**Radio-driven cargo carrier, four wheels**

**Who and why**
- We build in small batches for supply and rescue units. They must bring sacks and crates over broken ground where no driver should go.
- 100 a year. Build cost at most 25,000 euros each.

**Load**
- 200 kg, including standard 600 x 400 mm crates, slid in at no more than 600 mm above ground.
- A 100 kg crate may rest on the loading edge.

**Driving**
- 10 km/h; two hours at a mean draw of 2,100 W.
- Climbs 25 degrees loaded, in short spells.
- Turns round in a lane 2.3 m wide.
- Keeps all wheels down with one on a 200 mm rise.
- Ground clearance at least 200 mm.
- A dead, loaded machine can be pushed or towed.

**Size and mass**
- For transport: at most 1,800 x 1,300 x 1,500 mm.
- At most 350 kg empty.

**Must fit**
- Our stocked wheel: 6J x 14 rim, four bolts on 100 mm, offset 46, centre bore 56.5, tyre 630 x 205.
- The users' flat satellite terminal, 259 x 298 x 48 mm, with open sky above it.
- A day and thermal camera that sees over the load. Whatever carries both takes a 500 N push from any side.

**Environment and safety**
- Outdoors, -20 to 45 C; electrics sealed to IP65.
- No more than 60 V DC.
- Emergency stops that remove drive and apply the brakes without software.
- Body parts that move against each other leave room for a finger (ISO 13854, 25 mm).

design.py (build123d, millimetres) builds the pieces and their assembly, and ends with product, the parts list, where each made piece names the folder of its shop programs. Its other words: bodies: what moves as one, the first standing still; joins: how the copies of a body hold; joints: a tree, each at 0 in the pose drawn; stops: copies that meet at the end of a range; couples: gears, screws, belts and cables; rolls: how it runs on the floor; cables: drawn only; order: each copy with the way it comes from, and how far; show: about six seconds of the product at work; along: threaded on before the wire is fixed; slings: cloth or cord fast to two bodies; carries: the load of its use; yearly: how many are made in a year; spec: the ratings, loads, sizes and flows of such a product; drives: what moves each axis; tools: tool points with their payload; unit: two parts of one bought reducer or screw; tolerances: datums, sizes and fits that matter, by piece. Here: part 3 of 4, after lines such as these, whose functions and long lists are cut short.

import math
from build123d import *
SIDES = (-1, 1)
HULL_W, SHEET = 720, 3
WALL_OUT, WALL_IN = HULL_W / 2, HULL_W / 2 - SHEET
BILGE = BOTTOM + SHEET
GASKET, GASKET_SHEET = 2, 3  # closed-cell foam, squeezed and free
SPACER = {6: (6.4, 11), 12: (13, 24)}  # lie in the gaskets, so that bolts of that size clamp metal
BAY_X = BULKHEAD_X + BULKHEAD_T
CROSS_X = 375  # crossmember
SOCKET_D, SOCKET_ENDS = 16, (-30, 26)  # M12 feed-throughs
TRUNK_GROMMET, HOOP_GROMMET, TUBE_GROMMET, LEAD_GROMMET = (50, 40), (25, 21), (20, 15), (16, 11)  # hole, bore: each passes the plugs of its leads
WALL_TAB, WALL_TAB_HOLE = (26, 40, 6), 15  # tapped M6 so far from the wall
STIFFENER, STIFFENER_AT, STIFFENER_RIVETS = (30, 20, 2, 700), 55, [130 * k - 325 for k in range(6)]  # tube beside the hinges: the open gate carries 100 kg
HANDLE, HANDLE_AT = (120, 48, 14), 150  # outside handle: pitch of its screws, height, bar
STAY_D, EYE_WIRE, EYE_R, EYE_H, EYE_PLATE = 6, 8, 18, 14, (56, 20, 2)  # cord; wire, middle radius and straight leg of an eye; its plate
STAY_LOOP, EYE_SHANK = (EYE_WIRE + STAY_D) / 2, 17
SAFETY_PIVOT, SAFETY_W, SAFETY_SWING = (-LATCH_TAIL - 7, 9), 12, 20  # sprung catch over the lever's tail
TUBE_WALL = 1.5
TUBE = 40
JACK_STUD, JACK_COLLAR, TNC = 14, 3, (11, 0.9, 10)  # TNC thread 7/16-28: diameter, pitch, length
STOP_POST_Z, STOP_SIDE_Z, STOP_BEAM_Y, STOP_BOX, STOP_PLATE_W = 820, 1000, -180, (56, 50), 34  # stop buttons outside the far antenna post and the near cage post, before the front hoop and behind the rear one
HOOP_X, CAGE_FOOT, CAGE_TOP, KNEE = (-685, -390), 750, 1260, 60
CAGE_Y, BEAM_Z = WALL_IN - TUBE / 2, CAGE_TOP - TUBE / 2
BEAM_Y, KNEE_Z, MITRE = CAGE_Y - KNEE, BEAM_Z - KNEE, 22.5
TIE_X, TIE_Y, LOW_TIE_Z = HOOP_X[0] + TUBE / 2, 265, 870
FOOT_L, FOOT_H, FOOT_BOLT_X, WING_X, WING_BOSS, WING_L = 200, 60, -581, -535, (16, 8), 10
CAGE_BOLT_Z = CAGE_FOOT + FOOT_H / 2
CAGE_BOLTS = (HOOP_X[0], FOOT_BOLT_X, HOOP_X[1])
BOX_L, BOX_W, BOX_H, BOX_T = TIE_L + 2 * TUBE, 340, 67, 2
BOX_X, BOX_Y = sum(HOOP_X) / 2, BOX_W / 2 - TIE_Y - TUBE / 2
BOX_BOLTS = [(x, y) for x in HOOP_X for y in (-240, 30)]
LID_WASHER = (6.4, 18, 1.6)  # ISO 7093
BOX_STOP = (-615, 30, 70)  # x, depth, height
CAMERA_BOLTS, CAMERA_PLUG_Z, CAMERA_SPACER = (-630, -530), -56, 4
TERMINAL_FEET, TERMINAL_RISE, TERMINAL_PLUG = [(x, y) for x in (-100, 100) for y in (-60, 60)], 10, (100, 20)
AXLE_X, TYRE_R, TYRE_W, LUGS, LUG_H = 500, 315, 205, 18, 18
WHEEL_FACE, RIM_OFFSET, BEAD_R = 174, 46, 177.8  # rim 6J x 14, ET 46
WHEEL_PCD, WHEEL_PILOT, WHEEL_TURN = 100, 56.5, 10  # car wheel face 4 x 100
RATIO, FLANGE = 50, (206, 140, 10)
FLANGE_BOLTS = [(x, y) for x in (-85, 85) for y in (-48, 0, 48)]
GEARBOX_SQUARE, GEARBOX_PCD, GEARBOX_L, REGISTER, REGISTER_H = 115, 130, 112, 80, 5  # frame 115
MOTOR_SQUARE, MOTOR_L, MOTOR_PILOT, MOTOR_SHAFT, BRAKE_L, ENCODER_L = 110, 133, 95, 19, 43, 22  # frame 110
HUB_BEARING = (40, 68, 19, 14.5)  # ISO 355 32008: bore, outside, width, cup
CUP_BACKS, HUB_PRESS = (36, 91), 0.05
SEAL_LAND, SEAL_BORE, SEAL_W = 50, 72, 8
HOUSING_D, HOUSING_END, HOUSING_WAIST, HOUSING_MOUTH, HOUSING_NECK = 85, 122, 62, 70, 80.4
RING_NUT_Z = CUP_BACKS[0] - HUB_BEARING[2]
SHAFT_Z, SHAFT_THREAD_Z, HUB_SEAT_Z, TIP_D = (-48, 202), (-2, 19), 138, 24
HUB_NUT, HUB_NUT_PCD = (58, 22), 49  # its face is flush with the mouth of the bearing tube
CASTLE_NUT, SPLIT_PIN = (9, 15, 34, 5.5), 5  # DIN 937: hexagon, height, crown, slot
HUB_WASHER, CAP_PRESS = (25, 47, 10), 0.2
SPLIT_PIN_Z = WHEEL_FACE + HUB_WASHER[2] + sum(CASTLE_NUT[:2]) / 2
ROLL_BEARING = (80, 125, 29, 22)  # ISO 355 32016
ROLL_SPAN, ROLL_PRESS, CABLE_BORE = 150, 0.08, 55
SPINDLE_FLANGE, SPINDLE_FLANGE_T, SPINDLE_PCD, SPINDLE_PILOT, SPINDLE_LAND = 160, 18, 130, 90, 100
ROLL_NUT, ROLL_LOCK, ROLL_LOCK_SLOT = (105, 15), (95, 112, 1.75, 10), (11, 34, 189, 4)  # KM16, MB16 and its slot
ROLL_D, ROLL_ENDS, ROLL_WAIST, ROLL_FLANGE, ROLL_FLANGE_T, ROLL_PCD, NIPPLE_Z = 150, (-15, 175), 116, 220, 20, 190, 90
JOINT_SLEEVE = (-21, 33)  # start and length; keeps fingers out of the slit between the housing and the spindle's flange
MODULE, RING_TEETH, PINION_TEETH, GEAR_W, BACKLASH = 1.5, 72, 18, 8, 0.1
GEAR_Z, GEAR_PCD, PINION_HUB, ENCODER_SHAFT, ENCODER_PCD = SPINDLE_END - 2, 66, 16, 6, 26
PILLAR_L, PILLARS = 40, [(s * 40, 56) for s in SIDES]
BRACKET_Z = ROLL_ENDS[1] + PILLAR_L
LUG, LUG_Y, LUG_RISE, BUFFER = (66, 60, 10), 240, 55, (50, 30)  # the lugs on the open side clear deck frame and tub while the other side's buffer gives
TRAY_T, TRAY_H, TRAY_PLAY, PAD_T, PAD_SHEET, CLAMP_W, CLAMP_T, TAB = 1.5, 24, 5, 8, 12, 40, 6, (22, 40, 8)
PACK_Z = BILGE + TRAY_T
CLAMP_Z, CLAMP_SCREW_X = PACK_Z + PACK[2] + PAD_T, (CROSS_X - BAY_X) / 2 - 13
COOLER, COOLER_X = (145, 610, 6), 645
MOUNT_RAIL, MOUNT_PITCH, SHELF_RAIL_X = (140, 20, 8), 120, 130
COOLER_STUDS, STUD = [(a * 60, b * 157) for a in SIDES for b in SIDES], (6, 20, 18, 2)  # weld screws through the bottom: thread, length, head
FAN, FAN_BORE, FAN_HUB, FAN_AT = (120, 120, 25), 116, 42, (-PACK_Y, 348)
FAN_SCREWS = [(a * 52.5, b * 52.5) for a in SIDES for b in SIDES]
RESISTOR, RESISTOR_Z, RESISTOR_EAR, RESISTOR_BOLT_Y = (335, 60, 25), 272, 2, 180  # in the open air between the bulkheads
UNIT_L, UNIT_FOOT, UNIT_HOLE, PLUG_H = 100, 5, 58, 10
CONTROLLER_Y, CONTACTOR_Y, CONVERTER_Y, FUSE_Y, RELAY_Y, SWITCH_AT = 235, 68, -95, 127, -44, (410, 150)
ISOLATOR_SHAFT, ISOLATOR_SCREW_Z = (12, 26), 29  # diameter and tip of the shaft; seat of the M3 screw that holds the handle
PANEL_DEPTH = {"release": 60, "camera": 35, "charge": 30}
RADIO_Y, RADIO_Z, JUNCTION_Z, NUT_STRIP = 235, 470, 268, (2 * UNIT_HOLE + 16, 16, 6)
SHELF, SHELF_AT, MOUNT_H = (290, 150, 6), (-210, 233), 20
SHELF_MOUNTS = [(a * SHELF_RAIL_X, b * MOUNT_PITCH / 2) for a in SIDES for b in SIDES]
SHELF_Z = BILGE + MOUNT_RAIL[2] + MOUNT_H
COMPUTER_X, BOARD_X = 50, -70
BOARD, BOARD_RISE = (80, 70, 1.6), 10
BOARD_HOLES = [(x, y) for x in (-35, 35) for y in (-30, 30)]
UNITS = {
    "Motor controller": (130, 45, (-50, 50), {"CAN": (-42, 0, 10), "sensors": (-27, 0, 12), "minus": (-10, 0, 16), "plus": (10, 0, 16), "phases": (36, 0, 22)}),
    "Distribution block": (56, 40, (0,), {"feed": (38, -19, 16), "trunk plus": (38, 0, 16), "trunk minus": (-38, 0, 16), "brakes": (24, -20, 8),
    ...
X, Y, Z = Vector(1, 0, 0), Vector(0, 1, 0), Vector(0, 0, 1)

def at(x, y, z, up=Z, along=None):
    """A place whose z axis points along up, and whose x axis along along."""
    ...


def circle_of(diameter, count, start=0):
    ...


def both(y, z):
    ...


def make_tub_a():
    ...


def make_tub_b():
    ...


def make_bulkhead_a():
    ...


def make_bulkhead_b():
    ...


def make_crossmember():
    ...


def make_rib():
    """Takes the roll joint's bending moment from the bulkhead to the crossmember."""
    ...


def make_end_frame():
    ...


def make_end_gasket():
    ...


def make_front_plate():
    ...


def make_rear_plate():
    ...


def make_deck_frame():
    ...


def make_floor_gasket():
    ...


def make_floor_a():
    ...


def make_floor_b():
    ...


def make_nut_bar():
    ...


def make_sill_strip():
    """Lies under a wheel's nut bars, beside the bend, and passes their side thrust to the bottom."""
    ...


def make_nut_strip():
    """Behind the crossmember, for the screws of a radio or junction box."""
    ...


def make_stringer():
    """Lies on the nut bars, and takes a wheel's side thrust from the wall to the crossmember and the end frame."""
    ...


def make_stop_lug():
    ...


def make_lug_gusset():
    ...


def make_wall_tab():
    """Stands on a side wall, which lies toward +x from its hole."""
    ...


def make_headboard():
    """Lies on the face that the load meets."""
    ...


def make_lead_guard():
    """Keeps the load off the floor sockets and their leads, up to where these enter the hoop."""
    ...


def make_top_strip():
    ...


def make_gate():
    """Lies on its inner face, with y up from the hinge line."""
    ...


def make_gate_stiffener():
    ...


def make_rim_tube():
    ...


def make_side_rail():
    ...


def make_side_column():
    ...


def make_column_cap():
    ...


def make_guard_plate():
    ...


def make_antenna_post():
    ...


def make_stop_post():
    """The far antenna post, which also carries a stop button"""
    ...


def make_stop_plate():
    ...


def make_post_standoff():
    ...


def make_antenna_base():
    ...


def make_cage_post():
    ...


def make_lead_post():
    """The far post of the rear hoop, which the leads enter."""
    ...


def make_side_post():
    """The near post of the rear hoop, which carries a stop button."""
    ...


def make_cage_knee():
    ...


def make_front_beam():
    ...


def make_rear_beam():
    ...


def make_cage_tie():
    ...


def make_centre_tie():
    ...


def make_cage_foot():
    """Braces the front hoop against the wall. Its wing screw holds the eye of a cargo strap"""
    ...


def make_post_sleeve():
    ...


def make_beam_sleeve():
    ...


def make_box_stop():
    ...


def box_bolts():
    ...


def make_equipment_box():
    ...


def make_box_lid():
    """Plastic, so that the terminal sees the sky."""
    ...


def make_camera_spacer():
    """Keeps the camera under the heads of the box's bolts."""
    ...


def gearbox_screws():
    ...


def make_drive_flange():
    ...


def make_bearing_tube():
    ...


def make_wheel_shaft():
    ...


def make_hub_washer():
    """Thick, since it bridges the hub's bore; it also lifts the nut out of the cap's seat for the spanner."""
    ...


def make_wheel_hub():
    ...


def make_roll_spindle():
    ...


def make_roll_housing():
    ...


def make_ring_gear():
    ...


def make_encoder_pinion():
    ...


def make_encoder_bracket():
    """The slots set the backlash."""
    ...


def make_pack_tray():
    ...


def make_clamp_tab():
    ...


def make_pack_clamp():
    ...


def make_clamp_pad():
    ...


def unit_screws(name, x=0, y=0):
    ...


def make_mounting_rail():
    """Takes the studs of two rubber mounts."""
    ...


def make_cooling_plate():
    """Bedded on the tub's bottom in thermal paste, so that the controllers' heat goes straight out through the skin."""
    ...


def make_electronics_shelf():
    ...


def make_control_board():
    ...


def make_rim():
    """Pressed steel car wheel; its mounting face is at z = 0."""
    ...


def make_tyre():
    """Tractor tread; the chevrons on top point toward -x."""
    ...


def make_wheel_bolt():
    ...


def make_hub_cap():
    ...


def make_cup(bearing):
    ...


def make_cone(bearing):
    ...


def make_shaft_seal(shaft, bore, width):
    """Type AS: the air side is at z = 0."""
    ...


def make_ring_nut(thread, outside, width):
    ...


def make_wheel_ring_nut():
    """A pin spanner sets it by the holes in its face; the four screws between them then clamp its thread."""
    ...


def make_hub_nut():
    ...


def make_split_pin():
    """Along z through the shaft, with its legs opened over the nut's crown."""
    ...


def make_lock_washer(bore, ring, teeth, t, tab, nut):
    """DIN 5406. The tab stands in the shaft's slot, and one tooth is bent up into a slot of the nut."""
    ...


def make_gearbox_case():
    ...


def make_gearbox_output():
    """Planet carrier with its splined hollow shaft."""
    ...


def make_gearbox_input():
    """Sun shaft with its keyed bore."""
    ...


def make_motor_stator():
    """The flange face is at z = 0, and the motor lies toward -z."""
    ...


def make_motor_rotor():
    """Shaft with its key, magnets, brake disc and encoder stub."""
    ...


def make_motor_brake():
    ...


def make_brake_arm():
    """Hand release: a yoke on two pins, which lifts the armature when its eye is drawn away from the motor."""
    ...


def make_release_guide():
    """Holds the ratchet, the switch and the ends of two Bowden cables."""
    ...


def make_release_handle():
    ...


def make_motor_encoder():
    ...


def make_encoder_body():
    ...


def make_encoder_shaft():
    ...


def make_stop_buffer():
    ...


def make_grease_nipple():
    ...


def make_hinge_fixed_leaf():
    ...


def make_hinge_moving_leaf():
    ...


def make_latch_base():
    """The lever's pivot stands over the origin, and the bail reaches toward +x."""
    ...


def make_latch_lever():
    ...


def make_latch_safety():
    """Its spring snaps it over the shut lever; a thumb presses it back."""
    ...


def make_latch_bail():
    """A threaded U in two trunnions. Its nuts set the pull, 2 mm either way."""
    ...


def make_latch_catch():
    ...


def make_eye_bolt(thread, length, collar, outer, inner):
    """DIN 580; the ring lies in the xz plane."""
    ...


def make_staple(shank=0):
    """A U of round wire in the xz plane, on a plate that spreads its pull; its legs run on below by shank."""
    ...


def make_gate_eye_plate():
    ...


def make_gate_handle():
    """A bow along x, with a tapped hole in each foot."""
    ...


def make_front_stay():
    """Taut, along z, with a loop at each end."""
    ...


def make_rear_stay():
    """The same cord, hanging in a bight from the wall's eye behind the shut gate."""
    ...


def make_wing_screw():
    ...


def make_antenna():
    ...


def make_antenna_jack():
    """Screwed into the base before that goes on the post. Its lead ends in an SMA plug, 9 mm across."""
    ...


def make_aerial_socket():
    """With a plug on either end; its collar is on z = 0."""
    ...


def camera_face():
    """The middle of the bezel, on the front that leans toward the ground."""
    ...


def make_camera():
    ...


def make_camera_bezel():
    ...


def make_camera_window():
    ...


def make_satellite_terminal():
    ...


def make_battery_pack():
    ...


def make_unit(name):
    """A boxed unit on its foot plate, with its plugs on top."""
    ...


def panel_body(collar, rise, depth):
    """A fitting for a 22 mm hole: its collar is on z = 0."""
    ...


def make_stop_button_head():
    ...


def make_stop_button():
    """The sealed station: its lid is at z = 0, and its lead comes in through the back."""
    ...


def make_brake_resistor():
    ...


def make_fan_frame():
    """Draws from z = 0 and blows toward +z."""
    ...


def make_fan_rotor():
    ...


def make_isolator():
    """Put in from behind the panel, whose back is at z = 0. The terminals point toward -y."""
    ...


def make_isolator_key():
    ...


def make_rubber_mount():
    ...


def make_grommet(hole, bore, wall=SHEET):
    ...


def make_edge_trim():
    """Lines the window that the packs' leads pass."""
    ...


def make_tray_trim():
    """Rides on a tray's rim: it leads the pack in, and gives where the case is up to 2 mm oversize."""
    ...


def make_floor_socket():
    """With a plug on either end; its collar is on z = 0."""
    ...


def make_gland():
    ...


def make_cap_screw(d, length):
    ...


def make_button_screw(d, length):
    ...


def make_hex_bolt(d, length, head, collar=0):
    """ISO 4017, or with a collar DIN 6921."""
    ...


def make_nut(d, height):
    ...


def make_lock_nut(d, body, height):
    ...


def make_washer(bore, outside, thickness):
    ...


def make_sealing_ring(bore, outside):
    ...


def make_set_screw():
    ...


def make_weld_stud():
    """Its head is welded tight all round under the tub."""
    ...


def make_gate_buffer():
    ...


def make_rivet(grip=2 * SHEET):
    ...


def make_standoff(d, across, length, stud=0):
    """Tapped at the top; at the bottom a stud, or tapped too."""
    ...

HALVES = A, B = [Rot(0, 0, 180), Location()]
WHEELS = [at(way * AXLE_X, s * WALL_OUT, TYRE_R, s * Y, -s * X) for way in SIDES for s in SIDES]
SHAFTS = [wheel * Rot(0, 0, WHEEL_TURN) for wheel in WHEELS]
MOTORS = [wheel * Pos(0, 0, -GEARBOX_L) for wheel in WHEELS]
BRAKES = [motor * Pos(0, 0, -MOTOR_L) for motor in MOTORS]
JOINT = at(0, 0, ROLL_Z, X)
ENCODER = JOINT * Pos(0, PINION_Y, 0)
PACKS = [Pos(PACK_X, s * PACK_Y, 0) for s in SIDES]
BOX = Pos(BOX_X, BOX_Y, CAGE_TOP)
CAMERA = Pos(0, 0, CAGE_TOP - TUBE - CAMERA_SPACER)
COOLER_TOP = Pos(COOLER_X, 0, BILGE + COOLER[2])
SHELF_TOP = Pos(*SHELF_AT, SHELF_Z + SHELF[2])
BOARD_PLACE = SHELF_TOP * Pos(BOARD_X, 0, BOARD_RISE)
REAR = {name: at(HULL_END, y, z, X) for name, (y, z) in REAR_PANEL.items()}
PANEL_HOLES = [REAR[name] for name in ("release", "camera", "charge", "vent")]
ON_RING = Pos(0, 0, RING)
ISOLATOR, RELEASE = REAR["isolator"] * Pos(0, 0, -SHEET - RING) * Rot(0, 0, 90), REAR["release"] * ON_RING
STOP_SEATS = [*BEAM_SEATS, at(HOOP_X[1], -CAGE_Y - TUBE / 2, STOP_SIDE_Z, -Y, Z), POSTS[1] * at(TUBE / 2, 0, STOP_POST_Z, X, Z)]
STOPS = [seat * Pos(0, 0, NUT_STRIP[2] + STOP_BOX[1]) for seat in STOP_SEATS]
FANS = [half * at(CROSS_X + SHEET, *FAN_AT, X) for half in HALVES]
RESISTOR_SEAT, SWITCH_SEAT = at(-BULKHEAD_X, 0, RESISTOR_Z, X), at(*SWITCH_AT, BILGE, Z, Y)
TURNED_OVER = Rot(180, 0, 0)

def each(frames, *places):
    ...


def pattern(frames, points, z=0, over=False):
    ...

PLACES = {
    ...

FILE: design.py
    "Front beam": [at(HOOP_X[0], -BEAM_Y, BEAM_Z, Y, Z)], "Rear beam": [at(HOOP_X[1], -BEAM_Y, BEAM_Z, Y, Z)],
    "Cage tie": [at(TIE_X, s * y, z, X) for y, z in ((TIE_Y, BEAM_Z), (CAGE_Y, LOW_TIE_Z)) for s in SIDES],
    "Centre tie": [at(TIE_X, 0, BEAM_Z, X, Z)],
    "Cage foot": [at(TIE_X, s * CAGE_Y, CAGE_BOLT_Z, X, Z) for s in SIDES],
    "Box stop": [Pos(BOX_STOP[0], BOX_Y - BOX_W / 2 - BOX_STOP[1] / 2, CAGE_TOP - TUBE)],
    "Post sleeve": [at(x, s * WALL_IN, CAGE_BOLT_Z, -s * Y) for x in (*HOOP_X, FOOT_BOLT_X) for s in SIDES],
    "Beam sleeve": [Pos(x, y, CAGE_TOP - TUBE) for x, y in BOX_BOLTS + [(x, 0) for x in CAMERA_BOLTS]],
    "Wing boss": [Pos(WING_X, s * CAGE_Y, CAGE_FOOT + FOOT_H) for s in SIDES], "Wing screw": [Pos(WING_X, s * CAGE_Y, CAGE_FOOT + FOOT_H + WING_BOSS[1]) for s in SIDES],
    "Cage bolt": [at(x, s * (WALL_IN - TUBE), CAGE_BOLT_Z, -s * Y) for s in SIDES for x in CAGE_BOLTS],  # low heads inside, clear of the crates
    "Cage nut": [at(x, s * y, CAGE_BOLT_Z, s * Y) for s in SIDES for x, y in zip(CAGE_BOLTS, (WALL_OUT, WALL_OUT + 2.5, WALL_OUT))],
    "Cage washer": [at(FOOT_BOLT_X, s * WALL_OUT, CAGE_BOLT_Z, s * Y) for s in SIDES],
    "Equipment box": [BOX], "Box lid": [BOX * Pos(0, 0, BOX_H)], "Satellite terminal": [BOX * Pos(0, 0, BOX_T)],
    "Box bolt": pattern([BOX], box_bolts(), -TUBE, True), "Box pillar": pattern([BOX], box_bolts(), BOX_T),
    "Lid washer": pattern([BOX], box_bolts(), BOX_H + BOX_T), "Lid screw": pattern([BOX], box_bolts(), BOX_H + BOX_T + LID_WASHER[2]),
    "Terminal screw": pattern([BOX], TERMINAL_FEET, 0, True),
    "Camera spacer": [CAMERA], "Camera": [CAMERA], "Camera bezel": [CAMERA * camera_face()], "Camera window": pattern([CAMERA * camera_face()], [(0, s * 16) for s in SIDES]),
    "Camera bolt": [Pos(x, 0, CAGE_TOP + BOX_T) for x in CAMERA_BOLTS],
    # wheel drives
    "Drive flange": WHEELS, "Bearing tube": WHEELS, "Gearbox case": WHEELS,
    "Flange bolt": pattern(WHEELS, FLANGE_BOLTS, FLANGE[2]), "Gearbox screw": pattern(WHEELS, gearbox_screws(), FLANGE[2]),
    "Wheel bearing cup": each(WHEELS, Pos(0, 0, CUP_BACKS[0]) * TURNED_OVER, Pos(0, 0, CUP_BACKS[1])),
    "Wheel bearing cone": each(WHEELS, Pos(0, 0, CUP_BACKS[0]) * TURNED_OVER, Pos(0, 0, CUP_BACKS[1])),
    "Wheel seal": each(WHEELS, Pos(0, 0, HOUSING_END - 1) * TURNED_OVER),
    "Wheel shaft": SHAFTS, "Wheel hub": SHAFTS, "Gearbox output": SHAFTS, "Gearbox input": WHEELS,
    "Wheel ring nut": each(SHAFTS, Pos(0, 0, RING_NUT_Z) * TURNED_OVER), "Split pin": each(SHAFTS, at(0, 0, SPLIT_PIN_Z, X, Z)),
    "Hub washer": each(SHAFTS, Pos(0, 0, WHEEL_FACE)), "Hub nut": each(SHAFTS, Pos(0, 0, WHEEL_FACE + HUB_WASHER[2])), "Hub cap": each(SHAFTS, Pos(0, 0, WHEEL_FACE + 0.5)),
    "Rim": each(SHAFTS, Pos(0, 0, WHEEL_FACE)), "Wheel bolt": pattern(SHAFTS, circle_of(WHEEL_PCD, 4), WHEEL_FACE),
    "Tyre": [at(way * AXLE_X, s * (WALL_OUT + WHEEL_FACE - RIM_OFFSET), TYRE_R, -Y) for way in SIDES for s in SIDES],
    "Motor stator": MOTORS, "Motor rotor": MOTORS, "Motor brake": BRAKES, "Brake arm": BRAKES, "Motor encoder": each(BRAKES, Pos(0, 0, -BRAKE_L)),
    "Motor screw": pattern(MOTORS, gearbox_screws(), -10, True),
    # roll joint
    "Roll spindle": [JOINT], "Roll housing": [JOINT],
    "Roll bearing cup": each([JOINT], Pos(0, 0, ROLL_BEARING[2]) * TURNED_OVER, Pos(0, 0, ROLL_SPAN)),
    "Roll bearing cone": each([JOINT], Pos(0, 0, ROLL_BEARING[2]) * TURNED_OVER, Pos(0, 0, ROLL_SPAN)),
    "Roll seal": [JOINT * Pos(0, 0, ROLL_ENDS[0] + 1)],
    "Joint sleeve": [JOINT * Pos(0, 0, JOINT_SLEEVE[0])],
    "Roll lock washer": [JOINT * Pos(0, 0, ROLL_SPAN + ROLL_BEARING[2])], "Roll ring nut": [JOINT * Pos(0, 0, ROLL_SPAN + ROLL_BEARING[2] + ROLL_LOCK[2])],
    "Roll bolt": pattern([JOINT], circle_of(SPINDLE_PCD, 8, 22.5), -BAY_X, True) + pattern([JOINT], circle_of(ROLL_PCD, 8, 22.5), BAY_X),
    "Grease nipple": [JOINT * at(0, ROLL_D / 2, NIPPLE_Z, Y)],
    "Ring gear": [JOINT * Pos(0, 0, GEAR_Z)], "Ring gear screw": pattern([JOINT], circle_of(GEAR_PCD, 4, 45), GEAR_Z + GEAR_W),
    "Encoder pinion": [ENCODER * Pos(0, 0, GEAR_Z)], "Pinion set screw": [ENCODER * at(ENCODER_SHAFT / 2 + 5.5, 0, GEAR_Z + 1.5 * GEAR_W, X)],
    "Encoder bracket": [JOINT * Pos(0, 0, BRACKET_Z)], "Encoder pillar": pattern([JOINT], PILLARS, ROLL_ENDS[1]), "Bracket screw": pattern([JOINT], PILLARS, BRACKET_Z + SHEET),
    "Roll encoder": [ENCODER * Pos(0, 0, BRACKET_Z + SHEET)], "Roll encoder shaft": [ENCODER * Pos(0, 0, BRACKET_Z + SHEET)],
    "Encoder screw": pattern([ENCODER], circle_of(ENCODER_PCD, 3, 90), BRACKET_Z, True),
    # packs and electrics
    "Pack tray": each(PACKS, Pos(0, 0, BILGE)), "Tray trim": each(PACKS, Pos(0, 0, BILGE)), "Battery pack": each(PACKS, Pos(0, 0, PACK_Z)),
    "Clamp pad": each(PACKS, Pos(0, 0, CLAMP_Z - PAD_SHEET)), "Pack clamp": each(PACKS, Pos(0, 0, CLAMP_Z)),
    "Clamp tab": each(PACKS, *[Rot(0, 0, turn) * Pos((BAY_X - CROSS_X + TAB[0]) / 2, 0, CLAMP_Z - TAB[2]) for turn in (0, 180)]),
    "Clamp screw": pattern(PACKS, [(s * CLAMP_SCREW_X, 0) for s in SIDES], CLAMP_Z + CLAMP_T),
    "Mounting rail": each([Pos(*SHELF_AT, BILGE)], *[Pos(s * SHELF_RAIL_X, 0) * Rot(0, 0, 90) for s in SIDES]),
    "Cooling plate": each(HALVES, Pos(COOLER_X, 0, BILGE)), "Plate stud": pattern(each(HALVES, COOLER_TOP), COOLER_STUDS, -COOLER[2] - SHEET, True),
    "Plate washer": pattern(each(HALVES, COOLER_TOP), COOLER_STUDS), "Plate nut": pattern(each(HALVES, COOLER_TOP), COOLER_STUDS, LID_WASHER[2]),
    "Fan frame": FANS, "Fan rotor": FANS, "Fan screw": pattern(FANS, FAN_SCREWS, FAN[2]),
    "Brake relay": [COOLER_TOP * Pos(0, RELAY_Y)], "Brake chopper": [A * COOLER_TOP * Pos(0, CONTACTOR_Y)], "Network switch": [SWITCH_SEAT * Pos(0, 0, NUT_STRIP[2])],
    "Brake resistor": [RESISTOR_SEAT], "Resistor bolt": pattern([RESISTOR_SEAT], both(RESISTOR_BOLT_Y, 0), RESISTOR_EAR),
    "Motor controller": each(HALVES, *[COOLER_TOP * Pos(0, s * CONTROLLER_Y) for s in SIDES]), "Distribution block": each(HALVES, COOLER_TOP),
    "Contactor": [COOLER_TOP * Pos(0, CONTACTOR_Y)], "Converter": [COOLER_TOP * Pos(0, CONVERTER_Y)], "Fuse": [COOLER_TOP * Pos(0, FUSE_Y)],
    "Signal junction": each(HALVES, at(CROSS_X + SHEET, 0, JUNCTION_Z, X)), "Radio": [at(CROSS_X + SHEET, s * RADIO_Y, RADIO_Z, X) for s in SIDES],
    "Electronics shelf": [Pos(*SHELF_AT, SHELF_Z)], "Computer": [SHELF_TOP * Pos(COMPUTER_X, 0)], "Control board": [BOARD_PLACE],
    "Rubber mount": pattern([Pos(*SHELF_AT)], SHELF_MOUNTS, SHELF_Z - MOUNT_H), "Shelf screw": pattern([SHELF_TOP], SHELF_MOUNTS),
    "Board pillar": pattern([BOARD_PLACE], BOARD_HOLES, -BOARD_RISE), "Board screw": pattern([BOARD_PLACE], BOARD_HOLES, BOARD[2]),
    "Stop plate": STOP_SEATS, "Stop button": STOPS, "Stop button head": STOPS, "Stop button screw": pattern(STOPS, both(UNIT_HOLE, 0), UNIT_FOOT - STOP_BOX[1]),
    "Release guide": [RELEASE], "Release handle": [RELEASE],
    "Rear camera": [REAR["camera"] * ON_RING], "Charging socket": [REAR["charge"] * ON_RING], "Breather": [REAR["vent"] * ON_RING],
    "Isolator": [ISOLATOR], "Isolator key": [ISOLATOR], "Isolator screw": [ISOLATOR * Pos(0, 0, ISOLATOR_SCREW_Z)],
    "Panel seal": PANEL_HOLES + [ISOLATOR],
    "Panel nut": each(PANEL_HOLES, Pos(0, 0, -SHEET) * TURNED_OVER) + [REAR["isolator"]],
}
PLACES["Nut strip"] = each(PLACES["Signal junction"] + PLACES["Radio"], Pos(0, 0, -SHEET - NUT_STRIP[2])) + [SWITCH_SEAT]
for unit in UNITS:
    PLACES[f"{unit} screw"] = pattern(PLACES[unit], unit_screws(unit), UNIT_FOOT)


def copies(name, piece):
    return [place * piece for place in PLACES[name]]


if __name__ == "__main__":
    rivet, screw_m5, bolt_m12, screw_m8 = make_rivet(), make_cap_screw(5, 10), make_hex_bolt(12, 25, 7.5), make_cap_screw(8, 25)
    screw_m6, long_m6, screw_m3 = make_button_screw(6, 16), make_button_screw(6, 55), make_cap_screw(3, 8)
    weld_eye, flange_m6, washer_m6 = make_staple(), make_hex_bolt(6, 12, 6.6, 14.2), make_washer(*LID_WASHER)
    spacer, long_m5 = make_washer(*SPACER[6], GASKET), make_cap_screw(5, 16)
    assembly = Compound(children=[
        *copies("Tub A", make_tub_a()),  # Tub A
        *copies("Tub B", make_tub_b()),  # Tub B
        *copies("Bulkhead A", make_bulkhead_a()),  # Bulkhead A
        *copies("Bulkhead B", make_bulkhead_b()),  # Bulkhead B
        *copies("Crossmember", make_crossmember()),  # Crossmember
        *copies("Rib", make_rib()),  # Rib
        *copies("End frame", make_end_frame()),  # End frame
        *copies("Deck frame", make_deck_frame()),  # Deck frame
        *copies("Nut bar", make_nut_bar()),  # Nut bar
        *copies("Stringer", make_stringer()),  # Stringer
        *copies("Sill strip", make_sill_strip()),  # Sill strip
        *copies("Nut strip", make_nut_strip()),  # Nut strip
        *copies("Stop lug", make_stop_lug()),  # Stop lug
        *copies("Lug gusset", make_lug_gusset()),  # Lug gusset
        *copies("Stop buffer", make_stop_buffer()),  # Stop buffer
        *copies("Top strip", make_top_strip()),  # Top strip
        *copies("Strip rivet", rivet),  # Strip rivet
        *copies("End gasket", make_end_gasket()),  # End gasket
        *copies("Front plate", make_front_plate()),  # Front plate
        *copies("Rear plate", make_rear_plate()),  # Rear plate
        *copies("End bolt", flange_m6),  # End bolt
        *copies("End spacer", spacer),  # End spacer
        *copies("Eye spacer", make_washer(*SPACER[12], GASKET)),  # Eye spacer
        *copies("Towing eye", make_eye_bolt(12, 27, 30, 54, 30)),  # Towing eye
        *copies("Towing eye nut", make_nut(12, 10.8)),  # Towing eye nut
        *copies("Floor gasket", make_floor_gasket()),  # Floor gasket
        *copies("Floor A", make_floor_a()),  # Floor A
        *copies("Floor B", make_floor_b()),  # Floor B
        *copies("Floor screw", make_button_screw(6, 12)),  # Floor screw
        *copies("Floor spacer", spacer),  # Floor spacer
        *copies("Floor socket", make_floor_socket()),  # Floor socket
        *copies("Socket nut", make_nut(SOCKET_D, 3)),  # Socket nut
        *copies("Socket seal", make_sealing_ring(SOCKET_D, 20)),  # Socket seal
        *copies("Wall tab", make_wall_tab()),  # Wall tab
        *copies("Headboard", make_headboard()),  # Headboard
        *copies("Headboard bolt", flange_m6),  # Headboard bolt
        *copies("Lead guard", make_lead_guard()),  # Lead guard
        *copies("Guard bolt", flange_m6),  # Guard bolt
        *copies("Lashing staple", weld_eye),  # Lashing staple
        *copies("Gate", make_gate()),  # Gate
        *copies("Gate stiffener", make_gate_stiffener()),  # Gate stiffener
        *copies("Stiffener rivet", make_rivet(SHEET + STIFFENER[2])),  # Stiffener rivet
        *copies("Rim tube", make_rim_tube()),  # Rim tube
        *copies("Rim rivet", rivet),  # Rim rivet
        *copies("Gate handle", make_gate_handle()),  # Gate handle
        *copies("Handle screw", make_button_screw(6, 12)),  # Handle screw
        *copies("Gate buffer", make_gate_buffer()),  # Gate buffer
        *copies("Hinge fixed leaf", make_hinge_fixed_leaf()),  # Hinge fixed leaf
        *copies("Hinge moving leaf", make_hinge_moving_leaf()),  # Hinge moving leaf
        *copies("Hinge screw", screw_m6),  # Hinge screw
        *copies("Hinge rivet", rivet),  # Hinge rivet
        *copies("Latch base", make_latch_base()),  # Latch base
        *copies("Latch lever", make_latch_lever()),  # Latch lever
        *copies("Latch bail", make_latch_bail()),  # Latch bail
        *copies("Latch safety", make_latch_safety()),  # Latch safety
        *copies("Latch rivet", rivet),  # Latch rivet
        *copies("Latch catch", make_latch_catch()),  # Latch catch
        *copies("Catch rivet", rivet),  # Catch rivet
        *copies("Wall eye", weld_eye),  # Wall eye
        *copies("Gate eye", make_staple(EYE_SHANK)),  # Gate eye
        *copies("Gate eye plate", make_gate_eye_plate()),  # Gate eye plate
        *copies("Gate eye nut", make_lock_nut(8, 6.8, 9.2)),  # Gate eye nut
        *copies("Front stay", make_front_stay()),  # Front stay
        *copies("Rear stay", make_rear_stay()),  # Rear stay
        *copies("Side rail", make_side_rail()),  # Side rail
        *copies("Side column", make_side_column()),  # Side column
        *copies("Column cap", make_column_cap()),  # Column cap
        *copies("Lashing eye", make_eye_bolt(10, 17, 25, 45, 25)),  # Lashing eye
        *copies("Guard plate", make_guard_plate()),  # Guard plate
        *copies("Post standoff", make_post_standoff()),  # Post standoff
        *copies("Antenna post", make_antenna_post()),  # Antenna post
        *copies("Stop post", make_stop_post()),  # Stop post
        *copies("Antenna base", make_antenna_base()),  # Antenna base
        *copies("Antenna base screw", screw_m5),  # Antenna base screw
        *copies("Antenna jack", make_antenna_jack()),  # Antenna jack
        *copies("Antenna", make_antenna()),  # Antenna
        *copies("Lead grommet", make_grommet(*LEAD_GROMMET)),  # Lead grommet
        *copies("Tube grommet", make_grommet(*TUBE_GROMMET, TUBE_WALL)),  # Tube grommet
        *copies("Hoop grommet", make_grommet(*HOOP_GROMMET, TUBE_WALL)),  # Hoop grommet
        *copies("Trunk grommet", make_grommet(*TRUNK_GROMMET)),  # Trunk grommet
        *copies("Edge trim", make_edge_trim()),  # Edge trim
        *copies("Aerial socket", make_aerial_socket()),  # Aerial socket
        *copies("Lead gland", make_gland()),  # Lead gland
        *copies("Gland seal", make_sealing_ring(12, 15)),  # Gland seal
        *copies("Cage post", make_cage_post()),  # Cage post
        *copies("Side post", make_side_post()),  # Side post
        *copies("Lead post", make_lead_post()),  # Lead post
        *copies("Cage knee", make_cage_knee()),  # Cage knee
        *copies("Front beam", make_front_beam()),  # Front beam
        *copies("Rear beam", make_rear_beam()),  # Rear beam
        *copies("Cage tie", make_cage_tie()),  # Cage tie
        *copies("Centre tie", make_centre_tie()),  # Centre tie
        *copies("Cage foot", make_cage_foot()),  # Cage foot
        *copies("Post sleeve", make_post_sleeve()),  # Post sleeve
        *copies("Beam sleeve", make_beam_sleeve()),  # Beam sleeve

        *copies("Box stop", make_box_stop()),  # Box stop
        *copies("Wing screw", make_wing_screw()),  # Wing screw
        *copies("Wing boss", make_washer(8, *WING_BOSS)),  # Wing boss
        *copies("Cage bolt", make_button_screw(10, 60)),  # Cage bolt
        *copies("Cage washer", make_washer(10.5, 30, 2.5)),  # Cage washer
        *copies("Cage nut", make_lock_nut(10, 8.4, 11.4)),  # Cage nut
        *copies("Equipment box", make_equipment_box()),  # Equipment box
        *copies("Box bolt", long_m6),  # Box bolt
        *copies("Box pillar", make_standoff(6, 10, BOX_H - BOX_T)),  # Box pillar
        *copies("Box lid", make_box_lid()),  # Box lid
        *copies("Lid washer", washer_m6),  # Lid washer
        *copies("Lid screw", screw_m6),  # Lid screw
        *copies("Satellite terminal", make_satellite_terminal()),  # Satellite terminal
        *copies("Terminal screw", make_cap_screw(5, 12)),  # Terminal screw
        *copies("Camera spacer", make_camera_spacer()),  # Camera spacer
        *copies("Camera", make_camera()),  # Camera
        *copies("Camera bezel", make_camera_bezel()),  # Camera bezel
        *copies("Camera window", make_camera_window()),  # Camera window
        *copies("Camera bolt", long_m6),  # Camera bolt
        *copies("Drive flange", make_drive_flange()),  # Drive flange
        *copies("Bearing tube", make_bearing_tube()),  # Bearing tube
        *copies("Flange bolt", bolt_m12),  # Flange bolt
        *copies("Wheel bearing cup", make_cup(HUB_BEARING)),  # Wheel bearing cup
        *copies("Wheel bearing cone", make_cone(HUB_BEARING)),  # Wheel bearing cone
        *copies("Wheel seal", make_shaft_seal(SEAL_LAND, SEAL_BORE, SEAL_W)),  # Wheel seal
        *copies("Wheel shaft", make_wheel_shaft()),  # Wheel shaft
        *copies("Wheel ring nut", make_wheel_ring_nut()),  # Wheel ring nut
        *copies("Wheel hub", make_wheel_hub()),  # Wheel hub
        *copies("Hub washer", make_hub_washer()),  # Hub washer
        *copies("Hub nut", make_hub_nut()),  # Hub nut
        *copies("Split pin", make_split_pin()),  # Split pin
        *copies("Hub cap", make_hub_cap()),  # Hub cap
        *copies("Rim", make_rim()),  # Rim
        *copies("Tyre", make_tyre()),  # Tyre
        *copies("Wheel bolt", make_wheel_bolt()),  # Wheel bolt
        *copies("Gearbox case", make_gearbox_case()),  # Gearbox case
        *copies("Gearbox output", make_gearbox_output()),  # Gearbox output
        *copies("Gearbox input", make_gearbox_input()),  # Gearbox input
        *copies("Gearbox screw", screw_m8),  # Gearbox screw
        *copies("Motor stator", make_motor_stator()),  # Motor stator
        *copies("Motor rotor", make_motor_rotor()),  # Motor rotor
        *copies("Motor brake", make_motor_brake()),  # Motor brake
        *copies("Brake arm", make_brake_arm()),  # Brake arm
        *copies("Motor encoder", make_motor_encoder()),  # Motor encoder
        *copies("Motor screw", screw_m8),  # Motor screw
        *copies("Roll spindle", make_roll_spindle()),  # Roll spindle
        *copies("Roll housing", make_roll_housing()),  # Roll housing
        *copies("Roll bearing cup", make_cup(ROLL_BEARING)),  # Roll bearing cup
        *copies("Roll bearing cone", make_cone(ROLL_BEARING)),  # Roll bearing cone
        *copies("Roll seal", make_shaft_seal(SPINDLE_LAND, ROLL_BEARING[1], 12)),  # Roll seal
        *copies("Joint sleeve", make_washer(ROLL_D, SPINDLE_FLANGE, JOINT_SLEEVE[1])),  # Joint sleeve
        *copies("Roll ring nut", make_ring_nut(ROLL_BEARING[0], *ROLL_NUT)),  # Roll ring nut
        *copies("Roll lock washer", make_lock_washer(ROLL_BEARING[0], *ROLL_LOCK, ROLL_NUT[0])),  # Roll lock washer
        *copies("Roll bolt", bolt_m12),  # Roll bolt
        *copies("Grease nipple", make_grease_nipple()),  # Grease nipple
        *copies("Ring gear", make_ring_gear()),  # Ring gear
        *copies("Ring gear screw", make_cap_screw(4, 16)),  # Ring gear screw
        *copies("Encoder pinion", make_encoder_pinion()),  # Encoder pinion
        *copies("Pinion set screw", make_set_screw()),  # Pinion set screw
        *copies("Encoder bracket", make_encoder_bracket()),  # Encoder bracket
        *copies("Encoder pillar", make_standoff(5, 8, PILLAR_L, 8)),  # Encoder pillar
        *copies("Bracket screw", screw_m5),  # Bracket screw
        *copies("Roll encoder", make_encoder_body()),  # Roll encoder
        *copies("Roll encoder shaft", make_encoder_shaft()),  # Roll encoder shaft
        *copies("Encoder screw", screw_m3),  # Encoder screw
        *copies("Pack tray", make_pack_tray()),  # Pack tray
        *copies("Tray trim", make_tray_trim()),  # Tray trim
        *copies("Clamp tab", make_clamp_tab()),  # Clamp tab
        *copies("Battery pack", make_battery_pack()),  # Battery pack
        *copies("Clamp pad", make_clamp_pad()),  # Clamp pad
        *copies("Pack clamp", make_pack_clamp()),  # Pack clamp
        *copies("Clamp screw", make_cap_screw(8, 16)),  # Clamp screw
        *copies("Mounting rail", make_mounting_rail()),  # Mounting rail
        *copies("Cooling plate", make_cooling_plate()),  # Cooling plate
        *copies("Plate stud", make_weld_stud()),  # Plate stud
        *copies("Plate washer", washer_m6),  # Plate washer
        *copies("Plate nut", make_lock_nut(6, 5.2, 7)),  # Plate nut
        *copies("Fan frame", make_fan_frame()),  # Fan frame
        *copies("Fan rotor", make_fan_rotor()),  # Fan rotor
        *copies("Fan screw", make_cap_screw(4, 30)),  # Fan screw
        *copies("Rubber mount", make_rubber_mount()),  # Rubber mount
        *copies("Electronics shelf", make_electronics_shelf()),  # Electronics shelf
        *copies("Shelf screw", make_cap_screw(6, 12)),  # Shelf screw
        *copies("Board pillar", make_standoff(3, 5.5, BOARD_RISE, 6)),  # Board pillar
        *copies("Control board", make_control_board()),  # Control board
        *copies("Board screw", screw_m3),  # Board screw
        *copies("Stop plate", make_stop_plate()),  # Stop plate
        *copies("Stop button", make_stop_button()),  # Stop button
        *copies("Stop button head", make_stop_button_head()),  # Stop button head
        *copies("Stop button screw", screw_m5),  # Stop button screw
        *copies("Release guide", make_release_guide()),  # Release guide
        *copies("Release handle", make_release_handle()),  # Release handle
        *copies("Rear camera", panel_body(34, 16, PANEL_DEPTH["camera"])),  # Rear camera
        *copies("Charging socket", panel_body(38, 12, PANEL_DEPTH["charge"])),  # Charging socket
        *copies("Breather", panel_body(28, 9, 15)),  # Breather
        *copies("Isolator", make_isolator()),  # Isolator
        *copies("Isolator key", make_isolator_key()),  # Isolator key
        *copies("Isolator screw", screw_m3),  # Isolator screw
        *copies("Panel nut", make_nut(22, 5)),  # Panel nut
        *copies("Panel seal", make_sealing_ring(22, 28)),  # Panel seal
        *copies("Motor controller", make_unit("Motor controller")),  # Motor controller
        *copies("Motor controller screw", screw_m5),  # Motor controller screw
        *copies("Distribution block", make_unit("Distribution block")),  # Distribution block
        *copies("Distribution block screw", screw_m5),  # Distribution block screw
        *copies("Contactor", make_unit("Contactor")),  # Contactor
        *copies("Contactor screw", screw_m5),  # Contactor screw
        *copies("Fuse", make_unit("Fuse")),  # Fuse
        *copies("Fuse screw", screw_m5),  # Fuse screw
        *copies("Converter", make_unit("Converter")),  # Converter
        *copies("Converter screw", screw_m5),  # Converter screw
        *copies("Brake relay", make_unit("Brake relay")),  # Brake relay
        *copies("Brake relay screw", screw_m5),  # Brake relay screw
        *copies("Brake chopper", make_unit("Brake chopper")),  # Brake chopper
        *copies("Brake chopper screw", screw_m5),  # Brake chopper screw
        *copies("Network switch", make_unit("Network switch")),  # Network switch
        *copies("Network switch screw", screw_m5),  # Network switch screw
        *copies("Brake resistor", make_brake_resistor()),  # Brake resistor
        *copies("Resistor bolt", flange_m6),  # Resistor bolt
        *copies("Computer", make_unit("Computer")),  # Computer
        *copies("Computer screw", screw_m5),  # Computer screw
        *copies("Radio", make_unit("Radio")),  # Radio
        *copies("Radio screw", long_m5),  # Radio screw
        *copies("Signal junction", make_unit("Signal junction")),  # Signal junction
        *copies("Signal junction screw", long_m5),  # Signal junction screw
    ])


# ======== Pieces

GREY, LIGHT, ZINC, BLACK = "#878c8e paint", "#c3c8cc paint", "zinc steel", "black plastic"
S235, S355, SHEET_ALU, BAR_ALU, EPDM = "mild steel S235", "structural steel S355", "aluminium 5052-H32", "aluminium 6061-T6", "rubber EPDM"
MOTOR = "brushless motor 48 V 2.2 kW 4300 rpm 4.8 N m, 9 N m peak, frame 110, with Hall sensors, 1024 pulse encoder and spring-applied brake 8 N m with hand release"
GEARBOX = "planetary gearbox 50:1, two stages, frame 115, 310 N m, 560 N m peak, splined hollow output JIS D 2001 32 x 30 x 1"
WHEEL = "steel car wheel 6J x 14, 4 x 100, with tractor-tread tyre 630 x 205"
LATCH = "adjustable toggle latch 230 x 48, threaded U bail, sprung safety catch, zinc steel, 2500 N"
STOP = "latching mushroom emergency stop in a sealed box, IP67, 2 NC"
PULL = "ratchet pull handle M22, sealed, with two Bowden cables and a switch, 1 NC"
BLOWER = "ball-bearing fan, frame 120, 25 deep, 12 V 3.6 W, 135 m3/h"
SIGHT = "day and thermal camera 12 V 6 W in a sealed housing"


def made(material, finish, *names):
    return {name: {"folder": name.lower().replace(" ", "_"), "material": material, "finish": finish} for name in names}


def standard(size, *names):
    return {name: {"bought": size, "finish": ZINC} for name in names}


def bought(sold_as, material, finish, grams, *threads, **more):
    return {"bought": sold_as, "material": material, "finish": finish, "grams": grams, **({"threads": list(threads)} if threads else {}), **more}


def thread(male, d, pitch, z0, z1, x=0, y=0):
    return {"male": male, "d": d, "pitch": pitch, "from": [x, y, z0], "to": [x, y, z1]}


PANEL_THREAD = thread(True, 22, 1.5, 0, -13)
ON_THE_CROSSMEMBER = ("Radio", "Signal junction")
PIECES = {
    **made(S235, GREY, "Nut bar", "Nut strip", "Side rail", "Side column", "Column cap", "Pack tray", "Clamp tab", "Mounting rail", "Wall tab"),
    **made(S235, "#9da2a4 paint", "Post standoff", "Antenna post", "Stop post", "Stop plate"),
    **made(S355, GREY, "Tub A", "Tub B", "Bulkhead A", "Bulkhead B", "Crossmember", "Rib", "End frame", "Deck frame", "Stringer", "Sill strip"),
    **made(S355, GREY, "Stop lug", "Lug gusset", "Guard plate", "Drive flange", "Bearing tube"),
    **made(S235, LIGHT, "Cage post", "Side post", "Lead post", "Cage knee", "Front beam", "Rear beam", "Cage tie", "Centre tie", "Cage foot", "Post sleeve", "Beam sleeve", "Box stop"),
    **made(S355, ZINC, "Pack clamp", "Hub washer"),
    **made(SHEET_ALU, GREY, "Front plate", "Rear plate", "Floor A", "Floor B", "Gate", "Top strip", "Headboard", "Lead guard"),
    **made(BAR_ALU, GREY, "Gate stiffener", "Rim tube"),
    **made(SHEET_ALU, LIGHT, "Equipment box"),
    **made(SHEET_ALU, "aluminium", "Camera spacer", "Encoder bracket", "Cooling plate", "Electronics shelf"),
    **made(BAR_ALU, "anodised aluminium", "Antenna base", "Roll housing"),
    **made("foam", "black foam", "End gasket", "Floor gasket", "Clamp pad"),
    **made("PC", "#d0d3d4 plastic", "Box lid"),
    **made("alloy steel 42CrMo4", "nickel", "Wheel shaft", "Roll spindle"),
    **made("steel C45", ZINC, "Wheel hub"),
    **made("acetal (POM)", "white plastic", "Ring gear"),
    **made("brass C360", "brass", "Encoder pinion"),
    **made("FR4", "green", "Control board"),
    **standard("ISO4017 M12x25 thread lock", "Flange bolt", "Roll bolt"),
    **{name: bought("hex flange bolt M6 x 12, class 8.8, zinc plated, DIN 6921, thread lock", "steel", ZINC, 7, thread(True, 6, 1, 0, -12)) for name in ("End bolt", "Headboard bolt", "Guard bolt", "Resistor bolt")},
    **standard("ISO4762 M8x25 thread lock", "Gearbox screw", "Motor screw"), **standard("ISO4762 M8x16 thread lock", "Clamp screw"), **standard("ISO4762 M4x16 thread lock", "Ring gear screw"),
    **standard("ISO4762 M5x10 thread lock", "Antenna base screw", "Bracket screw", "Stop button screw", *[f"{unit} screw" for unit in UNITS if unit not in ON_THE_CROSSMEMBER]),
    **standard("ISO4762 M5x16 thread lock", *[f"{unit} screw" for unit in ON_THE_CROSSMEMBER]),
    # Liquid thread lock would crack the lid, the terminal's case and the fans' frames.
    **standard("ISO7380 M6x16 nylon patch", "Lid screw"), **standard("ISO4762 M5x12 nylon patch", "Terminal screw"), **standard("ISO4762 M4x30 nylon patch", "Fan screw"),
    **standard("ISO4762 M6x12 thread lock", "Shelf screw"),
    **standard("ISO4762 M3x8 thread lock", "Encoder screw", "Board screw", "Isolator screw"), **standard("ISO4026 M4x6 thread lock", "Pinion set screw"),
    **standard("ISO7380 M6x12 thread lock", "Floor screw", "Handle screw"), **standard("ISO7380 M6x16 thread lock", "Hinge screw"),
    **standard("ISO7380 M6x55 thread lock", "Box bolt", "Camera bolt"), **standard("ISO7380 M10x60", "Cage bolt"),
    **standard("ISO7040 M6", "Plate nut"), **standard("ISO7040 M8", "Gate eye nut"), **standard("ISO7040 M10", "Cage nut"), **standard("ISO4032 M12 thread lock", "Towing eye nut"),
    "Hub nut": bought("thin castle nut M24 x 1.5, DIN 937, zinc steel", "steel", ZINC, 62, thread(False, TIP_D, 1.5, 0, CASTLE_NUT[1])),
    "Split pin": bought("split pin 5 x 40, ISO 1234, zinc steel", "mild steel", ZINC, 7, set=True),
    "Plate stud": bought("weld screw M6 x 20 with a flat head and ring projection, steel 8.8", "mild steel", GREY, 8, thread(True, 6, 1, -2, -STUD[1])),
    **{name: bought("spacer washer 6.4 x 11 x 2, zinc steel", "mild steel", ZINC, 1) for name in ("End spacer", "Floor spacer")},
    "Eye spacer": bought("spacer washer 13 x 24 x 2, zinc steel", "mild steel", ZINC, 5),
    **{name: bought("blind rivet 4.8 x 12, ISO 15979, zinc steel", "mild steel", ZINC, 2.6, set=True) for name in ("Strip rivet", "Hinge rivet", "Latch rivet", "Catch rivet", "Rim rivet")},
    "Stiffener rivet": bought("blind rivet 4.8 x 10, ISO 15979, zinc steel", "mild steel", ZINC, 2.3, set=True),
    **{name: bought("weld-on staple of 8 mm wire on a plate 56 x 20, 500 kg", S235, GREY, 49) for name in ("Wall eye", "Lashing staple")},
    "Gate eye": bought("U-bolt M8 with collar plate, 36 between the legs, zinc steel, 500 kg", "steel", ZINC, 62, *[thread(True, 8, 1.25, 0, -EYE_SHANK, s * EYE_R) for s in SIDES]),
    "Gate eye plate": bought("backing plate for U-bolt M8, 36 between the holes, zinc steel", "steel", ZINC, 15),
    "Gate handle": bought("bow handle, 120 between its M6 holes, 48 high, aluminium", "aluminium", "black paint", 100, *[thread(False, 6, 1, 0, 12, x) for x, _ in both(HANDLE[0] / 2, 0)]),
    "Gate buffer": bought("rubber buffer 20 x 10 with M6 stud, 55 Shore A, thread lock", "rubber", "black rubber", 8, thread(True, 6, 1, 0, -WALL_TAB[2])),
    **{name: bought("braided polyester cord 6 mm, 7 kN", "polyester cord", "#7b7f80 fabric", 12) for name in ("Front stay", "Rear stay")},
    **{name: bought("large washer M6, ISO 7093", "mild steel", ZINC, 2.8) for name in ("Lid washer", "Plate washer")}, "Cage washer": bought("large washer M10, ISO 7093", "mild steel", ZINC, 12),
    "Towing eye": bought("eye bolt M12 with long shank, 340 kg, zinc-plated", "forged steel", GREY, 168, thread(True, 12, 1.75, 0, -27)),
    "Lashing eye": bought("eye bolt DIN580 M10, 230 kg, steel C15E, zinc-plated, thread lock", "forged steel", ZINC, 93, thread(True, 10, 1.5, 0, -17)),
    "Wing screw": bought("wing screw M8 x 10, DIN 316, zinc steel, nylon patch", "steel", ZINC, 24, thread(True, 8, 1.25, 0, -WING_L)),
    "Wing boss": bought("round weld nut M8, 16 x 8", "mild steel", LIGHT, 10, thread(False, 8, 1.25, 0, WING_BOSS[1])),
    "Box pillar": bought("hexagon standoff M6 x 65", "aluminium", "aluminium", 13, thread(False, 6, 1, 0, 15), thread(False, 6, 1, BOX_H - BOX_T, BOX_H - BOX_T - 15)),
    "Encoder pillar": bought("hexagon standoff M5 x 40, male and female, thread lock", "steel", ZINC, 16, thread(True, 5, 0.8, 0, -8), thread(False, 5, 0.8, PILLAR_L, PILLAR_L - 12.5)),
    "Board pillar": bought("hexagon standoff M3 x 10, male and female, thread lock", "steel", ZINC, 2, thread(True, 3, 0.5, 0, -6), thread(False, 3, 0.5, BOARD_RISE, BOARD_RISE - 7.5)),
    "Rubber mount": bought("rubber mount 25 x 20 M6, tapped hole and stud, cut to 7 mm, thread lock", "rubber", "black rubber", 24, thread(True, 6, 1, 0, -7), thread(False, 6, 1, MOUNT_H, MOUNT_H - 10)),
    "Stop buffer": bought("polyurethane stop buffer 50 x 30 with M10 stud, 70 Shore A, thread lock", "TPU", "black rubber", 105, thread(True, 10, 1.5, 0, -LUG[2])),
    "Lead grommet": bought("cable grommet 16 x 11 for 3 mm sheet", EPDM, "black rubber", 1), "Tube grommet": bought("cable grommet 20 x 15 for 1.5 mm sheet", EPDM, "black rubber", 2),
    "Trunk grommet": bought("cable grommet 50 x 40 for 3 mm sheet", EPDM, "black rubber", 8), "Hoop grommet": bought("cable grommet 25 x 21 for 1.5 mm sheet", EPDM, "black rubber", 2),
    "Edge trim": bought("edge grommet strip for 3 mm sheet, 570 long", EPDM, "black rubber", 19), "Tray trim": bought("self-adhesive sponge rubber edge trim for 1.5 mm sheet, 960 long", EPDM, "black rubber", 25),
    "Floor socket": bought("sealed feed-through connector M12, 8 poles, M16 x 1.5, IP67", "brass", "nickel", 45, thread(True, SOCKET_D, 1.5, 0, -10)),
    **{name: bought(f"flat sealing ring {size} x 1.5, EPDM", EPDM, "black rubber", 0.3) for name, size in (("Panel seal", "22 x 28"), ("Socket seal", "16 x 20"), ("Gland seal", "12 x 15"))},
    "Socket nut": bought("hex lock nut M16x1.5, 20 across flats, thread lock", "brass", "nickel", 4, thread(False, SOCKET_D, 1.5, 0, 3)),
    "Lead gland": bought("cable gland M12 x 1.5, cable 3 to 6.5 mm, nylon, IP68", "PA6", BLACK, 4, thread(True, 12, 1.5, 0, -8)),
    "Grease nipple": bought("cone-head grease nipple M6", "steel", ZINC, 3, thread(True, 6, 1, 0, -5.5)),
    "Panel nut": bought("hex lock nut M22x1.5, 27 across flats", "PA6", BLACK, 2, thread(False, 22, 1.5, 0, 5)),
    "Hinge fixed leaf": bought("butt hinge 70 x 64 x 3, zinc steel", "steel", GREY, 80), "Hinge moving leaf": bought("butt hinge 70 x 64 x 3, zinc steel", "steel", GREY, 60),
    "Latch base": bought(LATCH, "steel", ZINC, 70), "Latch lever": bought(LATCH, "steel", ZINC, 135), "Latch bail": bought(LATCH, "steel", ZINC, 50), "Latch safety": bought(LATCH, "steel", ZINC, 15),
    "Latch catch": bought("catch plate for toggle latch, 48 wide, zinc steel", "steel", ZINC, 32),
    "Rim": bought(WHEEL, "steel", "#8f918e paint", 6800), "Tyre": bought(WHEEL, "rubber NR", "#2b2a2c rubber", 9200),
    "Wheel bolt": bought("wheel bolt M12 x 1.5, 60 degree seat, class 10.9", "steel", "blackened steel", 45, thread(True, 12, 1.5, 0, -16)),
    "Hub cap": bought("pressed grease cap 50 mm", "steel", "#6f5446 paint", 42),
    "Wheel bearing cup": bought("taper roller bearing 32008, 40 x 68 x 19", "bearing steel 100Cr6", "ground steel", 89),
    "Wheel bearing cone": bought("taper roller bearing 32008, 40 x 68 x 19", "bearing steel 100Cr6", "ground steel", 181),
    "Roll bearing cup": bought("taper roller bearing 32016, 80 x 125 x 29", "bearing steel 100Cr6", "ground steel", 400),
    "Roll bearing cone": bought("taper roller bearing 32016, 80 x 125 x 29", "bearing steel 100Cr6", "ground steel", 870),
    "Wheel seal": bought("rotary shaft seal 50 x 72 x 8, type AS, nbr", "rubber NBR", "black rubber", 37),
    "Roll seal": bought("rotary shaft seal 100 x 125 x 12, type AS, nbr", "rubber NBR", "black rubber", 105),
    "Joint sleeve": bought("silicone sleeve 150 x 160, 33 long", "rubber silicone", "black rubber", 92),
    "Wheel ring nut": bought("precision lock nut M40 x 1.5, 58 x 22, with pin holes and four locking screws in its face", "steel", "blackened steel", 220, thread(False, 40, 1.5, 0, HUB_NUT[1])),
    "Roll ring nut": bought("bearing nut KM16, M80 x 2", "steel", "blackened steel", 400, thread(False, 80, 2, 0, 15)),
    "Roll lock washer": bought("tab lock washer MB16, DIN 5406", "mild steel", "steel", 46),
    "Gearbox case": bought(GEARBOX, "aluminium", "#30363c paint", 5000, *[thread(False, 8, 1.25, z0, z1, x, y) for x, y in gearbox_screws() for z0, z1 in ((0, -18), (-GEARBOX_L, 18 - GEARBOX_L))]),
    "Gearbox output": bought(GEARBOX, "steel", "steel", 870), "Gearbox input": bought(GEARBOX, "steel", "steel", 350),
    "Motor stator": bought(MOTOR, "aluminium", "black paint", 3700), "Motor rotor": bought(MOTOR, "steel", "steel", 1800),
    "Motor brake": bought(MOTOR, "steel", ZINC, 1330), "Brake arm": bought(MOTOR, "steel", ZINC, 65), "Motor encoder": bought(MOTOR, "aluminium", BLACK, 90),
    "Roll encoder": bought("sealed absolute encoder 36 mm, 12 V, CAN", "aluminium", BLACK, 95, *[thread(False, 3, 0.5, 0, 7, x, y) for x, y in circle_of(ENCODER_PCD, 3, 90)]),
    "Roll encoder shaft": bought("sealed absolute encoder 36 mm, 12 V, CAN", "stainless steel 304", "steel", 15),
    "Battery pack": bought("LiFePO4 battery 51.2 V 50 Ah with protection board, 125 A fuse, heating foil 100 W with thermostat and thermal fuse, thermistors and CAN", "aluminium", "#24406e paint", 22800),
    "Motor controller": bought("brushless motor controller 48 V 120 A peak, CAN, with encoder input, safe torque off, and a brake output with its own supply input", "aluminium", "aluminium", 900),
    "Distribution block": bought("two-pole distribution block 80 V 250 A, shrouded, with bolt-in fuses of 60 A, 60 A, 125 A and 5 A", "PA6", BLACK, 260),
    "Contactor": bought("contactor 80 V 250 A, 12 V coil, with mirror contact, precharge relay, resistor and a 10 A fuse on its tap", "PA6", BLACK, 520),
    "Fuse": bought("fuses 200 A and 40 A, 80 V, in a covered two-way holder", "PA6", "red plastic", 130),
    "Converter": bought("DC converter 48 V to 12 V, 15 A, two outlets fused at 10 A", "aluminium", "aluminium", 330),
    "Brake relay": bought("force-guided safety relay, 12 V coil, 3 NO 6 A 60 V and 1 NC, boxed", "PA6", "yellow plastic", 90),
    "Brake chopper": bought("brake chopper 48 V 60 A, CAN, with a 60 A fuse and its own threshold of 59 V", "aluminium", "aluminium", 300),
    "Brake resistor": bought("aluminium-clad braking resistor 1.2 ohm 800 W, 3 kW for 20 s, with thermal switch 180 C, 1 NC, 2 A, silicone leads, IP65", "aluminium", "aluminium", 1100),
    "Network switch": bought("Ethernet switch 12 V 3 W, four ports with power over Ethernet", "aluminium", "#30363c paint", 180),
    "Fan frame": bought(BLOWER, "PBT-GF30", BLACK, 101), "Fan rotor": bought(BLOWER, "PBT-GF30", BLACK, 70),
    "Computer": bought("vehicle computer 12 V 15 W with inertial unit", "aluminium", "#30363c paint", 650),
    "Radio": bought("radio 8 W, powered over Ethernet, with aerial socket, for commands or video", "aluminium", "#4b5540 paint", 220),
    "Signal junction": bought("signal junction box with 14 keyed sockets, each 12 V outlet fused at 7.5 A", "PA6", "grey plastic", 150),
    "Antenna": bought("stub antenna with TNC plug", "ASA", "#c9cbcb plastic", 55, thread(False, *TNC[:2], 0, TNC[2] + 2)),
    "Antenna jack": bought("TNC jack with M12 stud and 0.7 m of 3 mm coaxial lead with SMA plug, nylon patch", "brass", "nickel", 30, thread(True, 12, 1.75, 0, -JACK_STUD), thread(True, *TNC[:2], JACK_COLLAR, JACK_COLLAR + TNC[2])),
    "Aerial socket": bought("sealed coaxial feed-through connector SMA, M12 x 1.5, IP67, thread lock", "brass", "nickel", 25, thread(True, 12, 1.5, 0, -8)),
    "Satellite terminal": bought("flat satellite terminal 12 V 30 W with satellite positioning, IP67", "ASA", "white plastic", 1100, *[thread(False, 5, 0.8, 0, 12, x, y) for x, y in TERMINAL_FEET]),
    "Camera": bought(SIGHT, "aluminium", "#474f49 paint", 1200, *[thread(False, 6, 1, 0, -16, x) for x in CAMERA_BOLTS]),
    "Camera bezel": bought(SIGHT, "aluminium", "#d5d6d0 paint", 25), "Camera window": bought(SIGHT, "glass", "#101215 glass", 6),
    "Rear camera": bought("panel camera M22, 1 W, powered over Ethernet", "PA6", BLACK, 45, PANEL_THREAD),
    "Charging socket": bought("keyed charging socket M22, 60 V 30 A, with cap", "PA6", BLACK, 45, PANEL_THREAD),
    "Breather": bought("membrane vent plug M22, IP67", "PA6", BLACK, 9, PANEL_THREAD),
    "Stop button": bought(STOP, "PA6", "yellow plastic", 150), "Stop button head": bought(STOP, "PA6", "red plastic", 14),
    "Release guide": bought(PULL, "steel", ZINC, 120, PANEL_THREAD), "Release handle": bought(PULL, "steel", BLACK, 60),
    "Isolator": bought("battery isolator switch 80 V 275 A", "PA6", BLACK, 260, thread(True, 22, 1.5, 0, 14), thread(False, 3, 0.5, ISOLATOR_SHAFT[1], ISOLATOR_SHAFT[1] - 8)),
    "Isolator key": bought("battery isolator switch 80 V 275 A", "PA6", "red plastic", 22),
}

# ======== What moves as one


def every(*names):
    return [f"{name}-{k + 1}" for name in names for k in range(len(PLACES[name]))]


def share(k, parts, *names):
    """Of each piece, the copies that belong to the k-th of so many halves, sides or wheels."""
    return [copy for name in names for n, copy in enumerate(every(name)) if n * parts // len(PLACES[name]) == k]


def place_of(copy):
    name, _, number = copy.rpartition("-")
    return PLACES[name][int(number) - 1]


def standing_in(h, *names):
    """Of pieces that the halves share unevenly, the copies of one half."""
    return [copy for copy in every(*names) if place_of(copy).position.X * SIDES[h] > 0]


def point(place, x=0, y=0, z=0):
    return (place * Pos(x, y, z)).position


def way(place, x=0, y=0, z=1):
    return point(place, x, y, z) - point(place)


WHEEL_NAMES = ["front left", "front right", "rear left", "rear right"]
HALF_NAMES, GATE_NAMES = ["half A", "half B"], ["front gate", "rear gate"]
ARMS, ARM_PAIRS = [f"{name} brake arm" for name in WHEEL_NAMES], [(0, 1), (3, 2)]
IN_EACH_HALF = ["Crossmember", "Rib", "End frame", "Deck frame", "Nut bar", "Stringer", "Sill strip", "Stop lug", "Lug gusset", "Trunk grommet",
                "End gasket", "End spacer", "Eye spacer", "End bolt", "Towing eye", "Towing eye nut", "Floor gasket", "Floor spacer", "Floor screw", "Headboard", "Headboard bolt", "Lashing staple",
                "Hinge fixed leaf", "Hinge screw", "Latch base", "Latch rivet", "Wall eye", "Gate buffer", "Drive flange", "Bearing tube", "Flange bolt", "Wheel bearing cup", "Wheel seal",
                "Gearbox case", "Gearbox screw", "Motor stator", "Motor brake", "Motor encoder", "Motor screw", "Roll bolt", "Cooling plate", "Plate stud", "Plate washer", "Plate nut",
                "Fan frame", "Fan screw", "Motor controller", "Motor controller screw", "Distribution block", "Distribution block screw", "Signal junction", "Signal junction screw"]
ON_THE_COOLER = [["Brake chopper"], ["Contactor", "Converter", "Fuse", "Brake relay"]]
ONLY_IN_B = ["Tub B", "Bulkhead B", "Rear plate", "Floor B", "Stop buffer", "Top strip", "Strip rivet", "Post standoff", "Antenna post", "Stop post", "Antenna base", "Antenna base screw", "Antenna jack", "Antenna",
             "Lead grommet", "Edge trim", "Aerial socket", "Roll housing", "Roll bearing cup", "Roll seal", "Joint sleeve", "Grease nipple", "Encoder bracket", "Encoder pillar", "Bracket screw", "Roll encoder", "Encoder screw",
             "Pack tray", "Tray trim", "Clamp tab", "Battery pack", "Clamp pad", "Pack clamp", "Clamp screw", *[unit + part for unit in ON_THE_COOLER[1] + ["Radio", "Network switch"] for part in ("", " screw")],
             "Rear camera", "Charging socket", "Breather", "Release guide", "Isolator", "Isolator key", "Isolator screw", "Panel nut", "Panel seal", "Rear stay"]
ON_A_WHEEL = ["Wheel shaft", "Wheel bearing cone", "Wheel ring nut", "Wheel hub", "Hub washer", "Hub nut", "Split pin", "Hub cap", "Rim", "Tyre", "Wheel bolt", "Gearbox output"]
ON_A_GATE = ["Gate", "Gate stiffener", "Stiffener rivet", "Rim tube", "Rim rivet", "Gate handle", "Handle screw", "Hinge moving leaf", "Hinge rivet", "Latch catch", "Catch rivet", "Gate eye", "Gate eye plate", "Gate eye nut"]
LATCH_PARTS = ("safety", "lever", "bail")
BODIES = {
    "half A": ["Tub A-1"],
    "half B": every(*ONLY_IN_B) + share(1, 2, *IN_EACH_HALF) + standing_in(1, "Nut strip", "Wall tab", "Tube grommet", "Gland seal", "Lead gland", "Stop plate", "Stop button", "Stop button head", "Stop button screw"),
    "encoder pinion": every("Encoder pinion", "Pinion set screw", "Roll encoder shaft"),
    "brake release": every("Release handle"),
    **{f"{name} wheel": share(k, 4, *ON_A_WHEEL) for k, name in enumerate(WHEEL_NAMES)},
    **{f"{name} rotor": share(k, 4, "Motor rotor", "Gearbox input") for k, name in enumerate(WHEEL_NAMES)},
    **{name: share(k, 4, "Brake arm") for k, name in enumerate(ARMS)},
    **{f"fan {h + 1}": share(h, 2, "Fan rotor") for h in range(2)},
    **{name: share(h, 2, *ON_A_GATE) for h, name in enumerate(GATE_NAMES)},
    **{f"{part} {k + 1}": share(k, 4, f"Latch {part}") for part in LATCH_PARTS for k in range(4)},
}


def hinge(name, on, place, axis, **more):
    return {"name": name, "type": "hinge", "on": on, "moves": name, "at": place, "axis": axis, **more}


def latches(h, *angles):
    return {f"{part} {2 * h + k}": angle for part, angle in zip(LATCH_PARTS, angles) for k in (1, 2)}


LOCKED, FREED, SLACKENED, UNHOOKED = (0, 0, 0), (SAFETY_SWING, 0, 0), (SAFETY_SWING, 50, 45.5), (SAFETY_SWING, 60, 95)
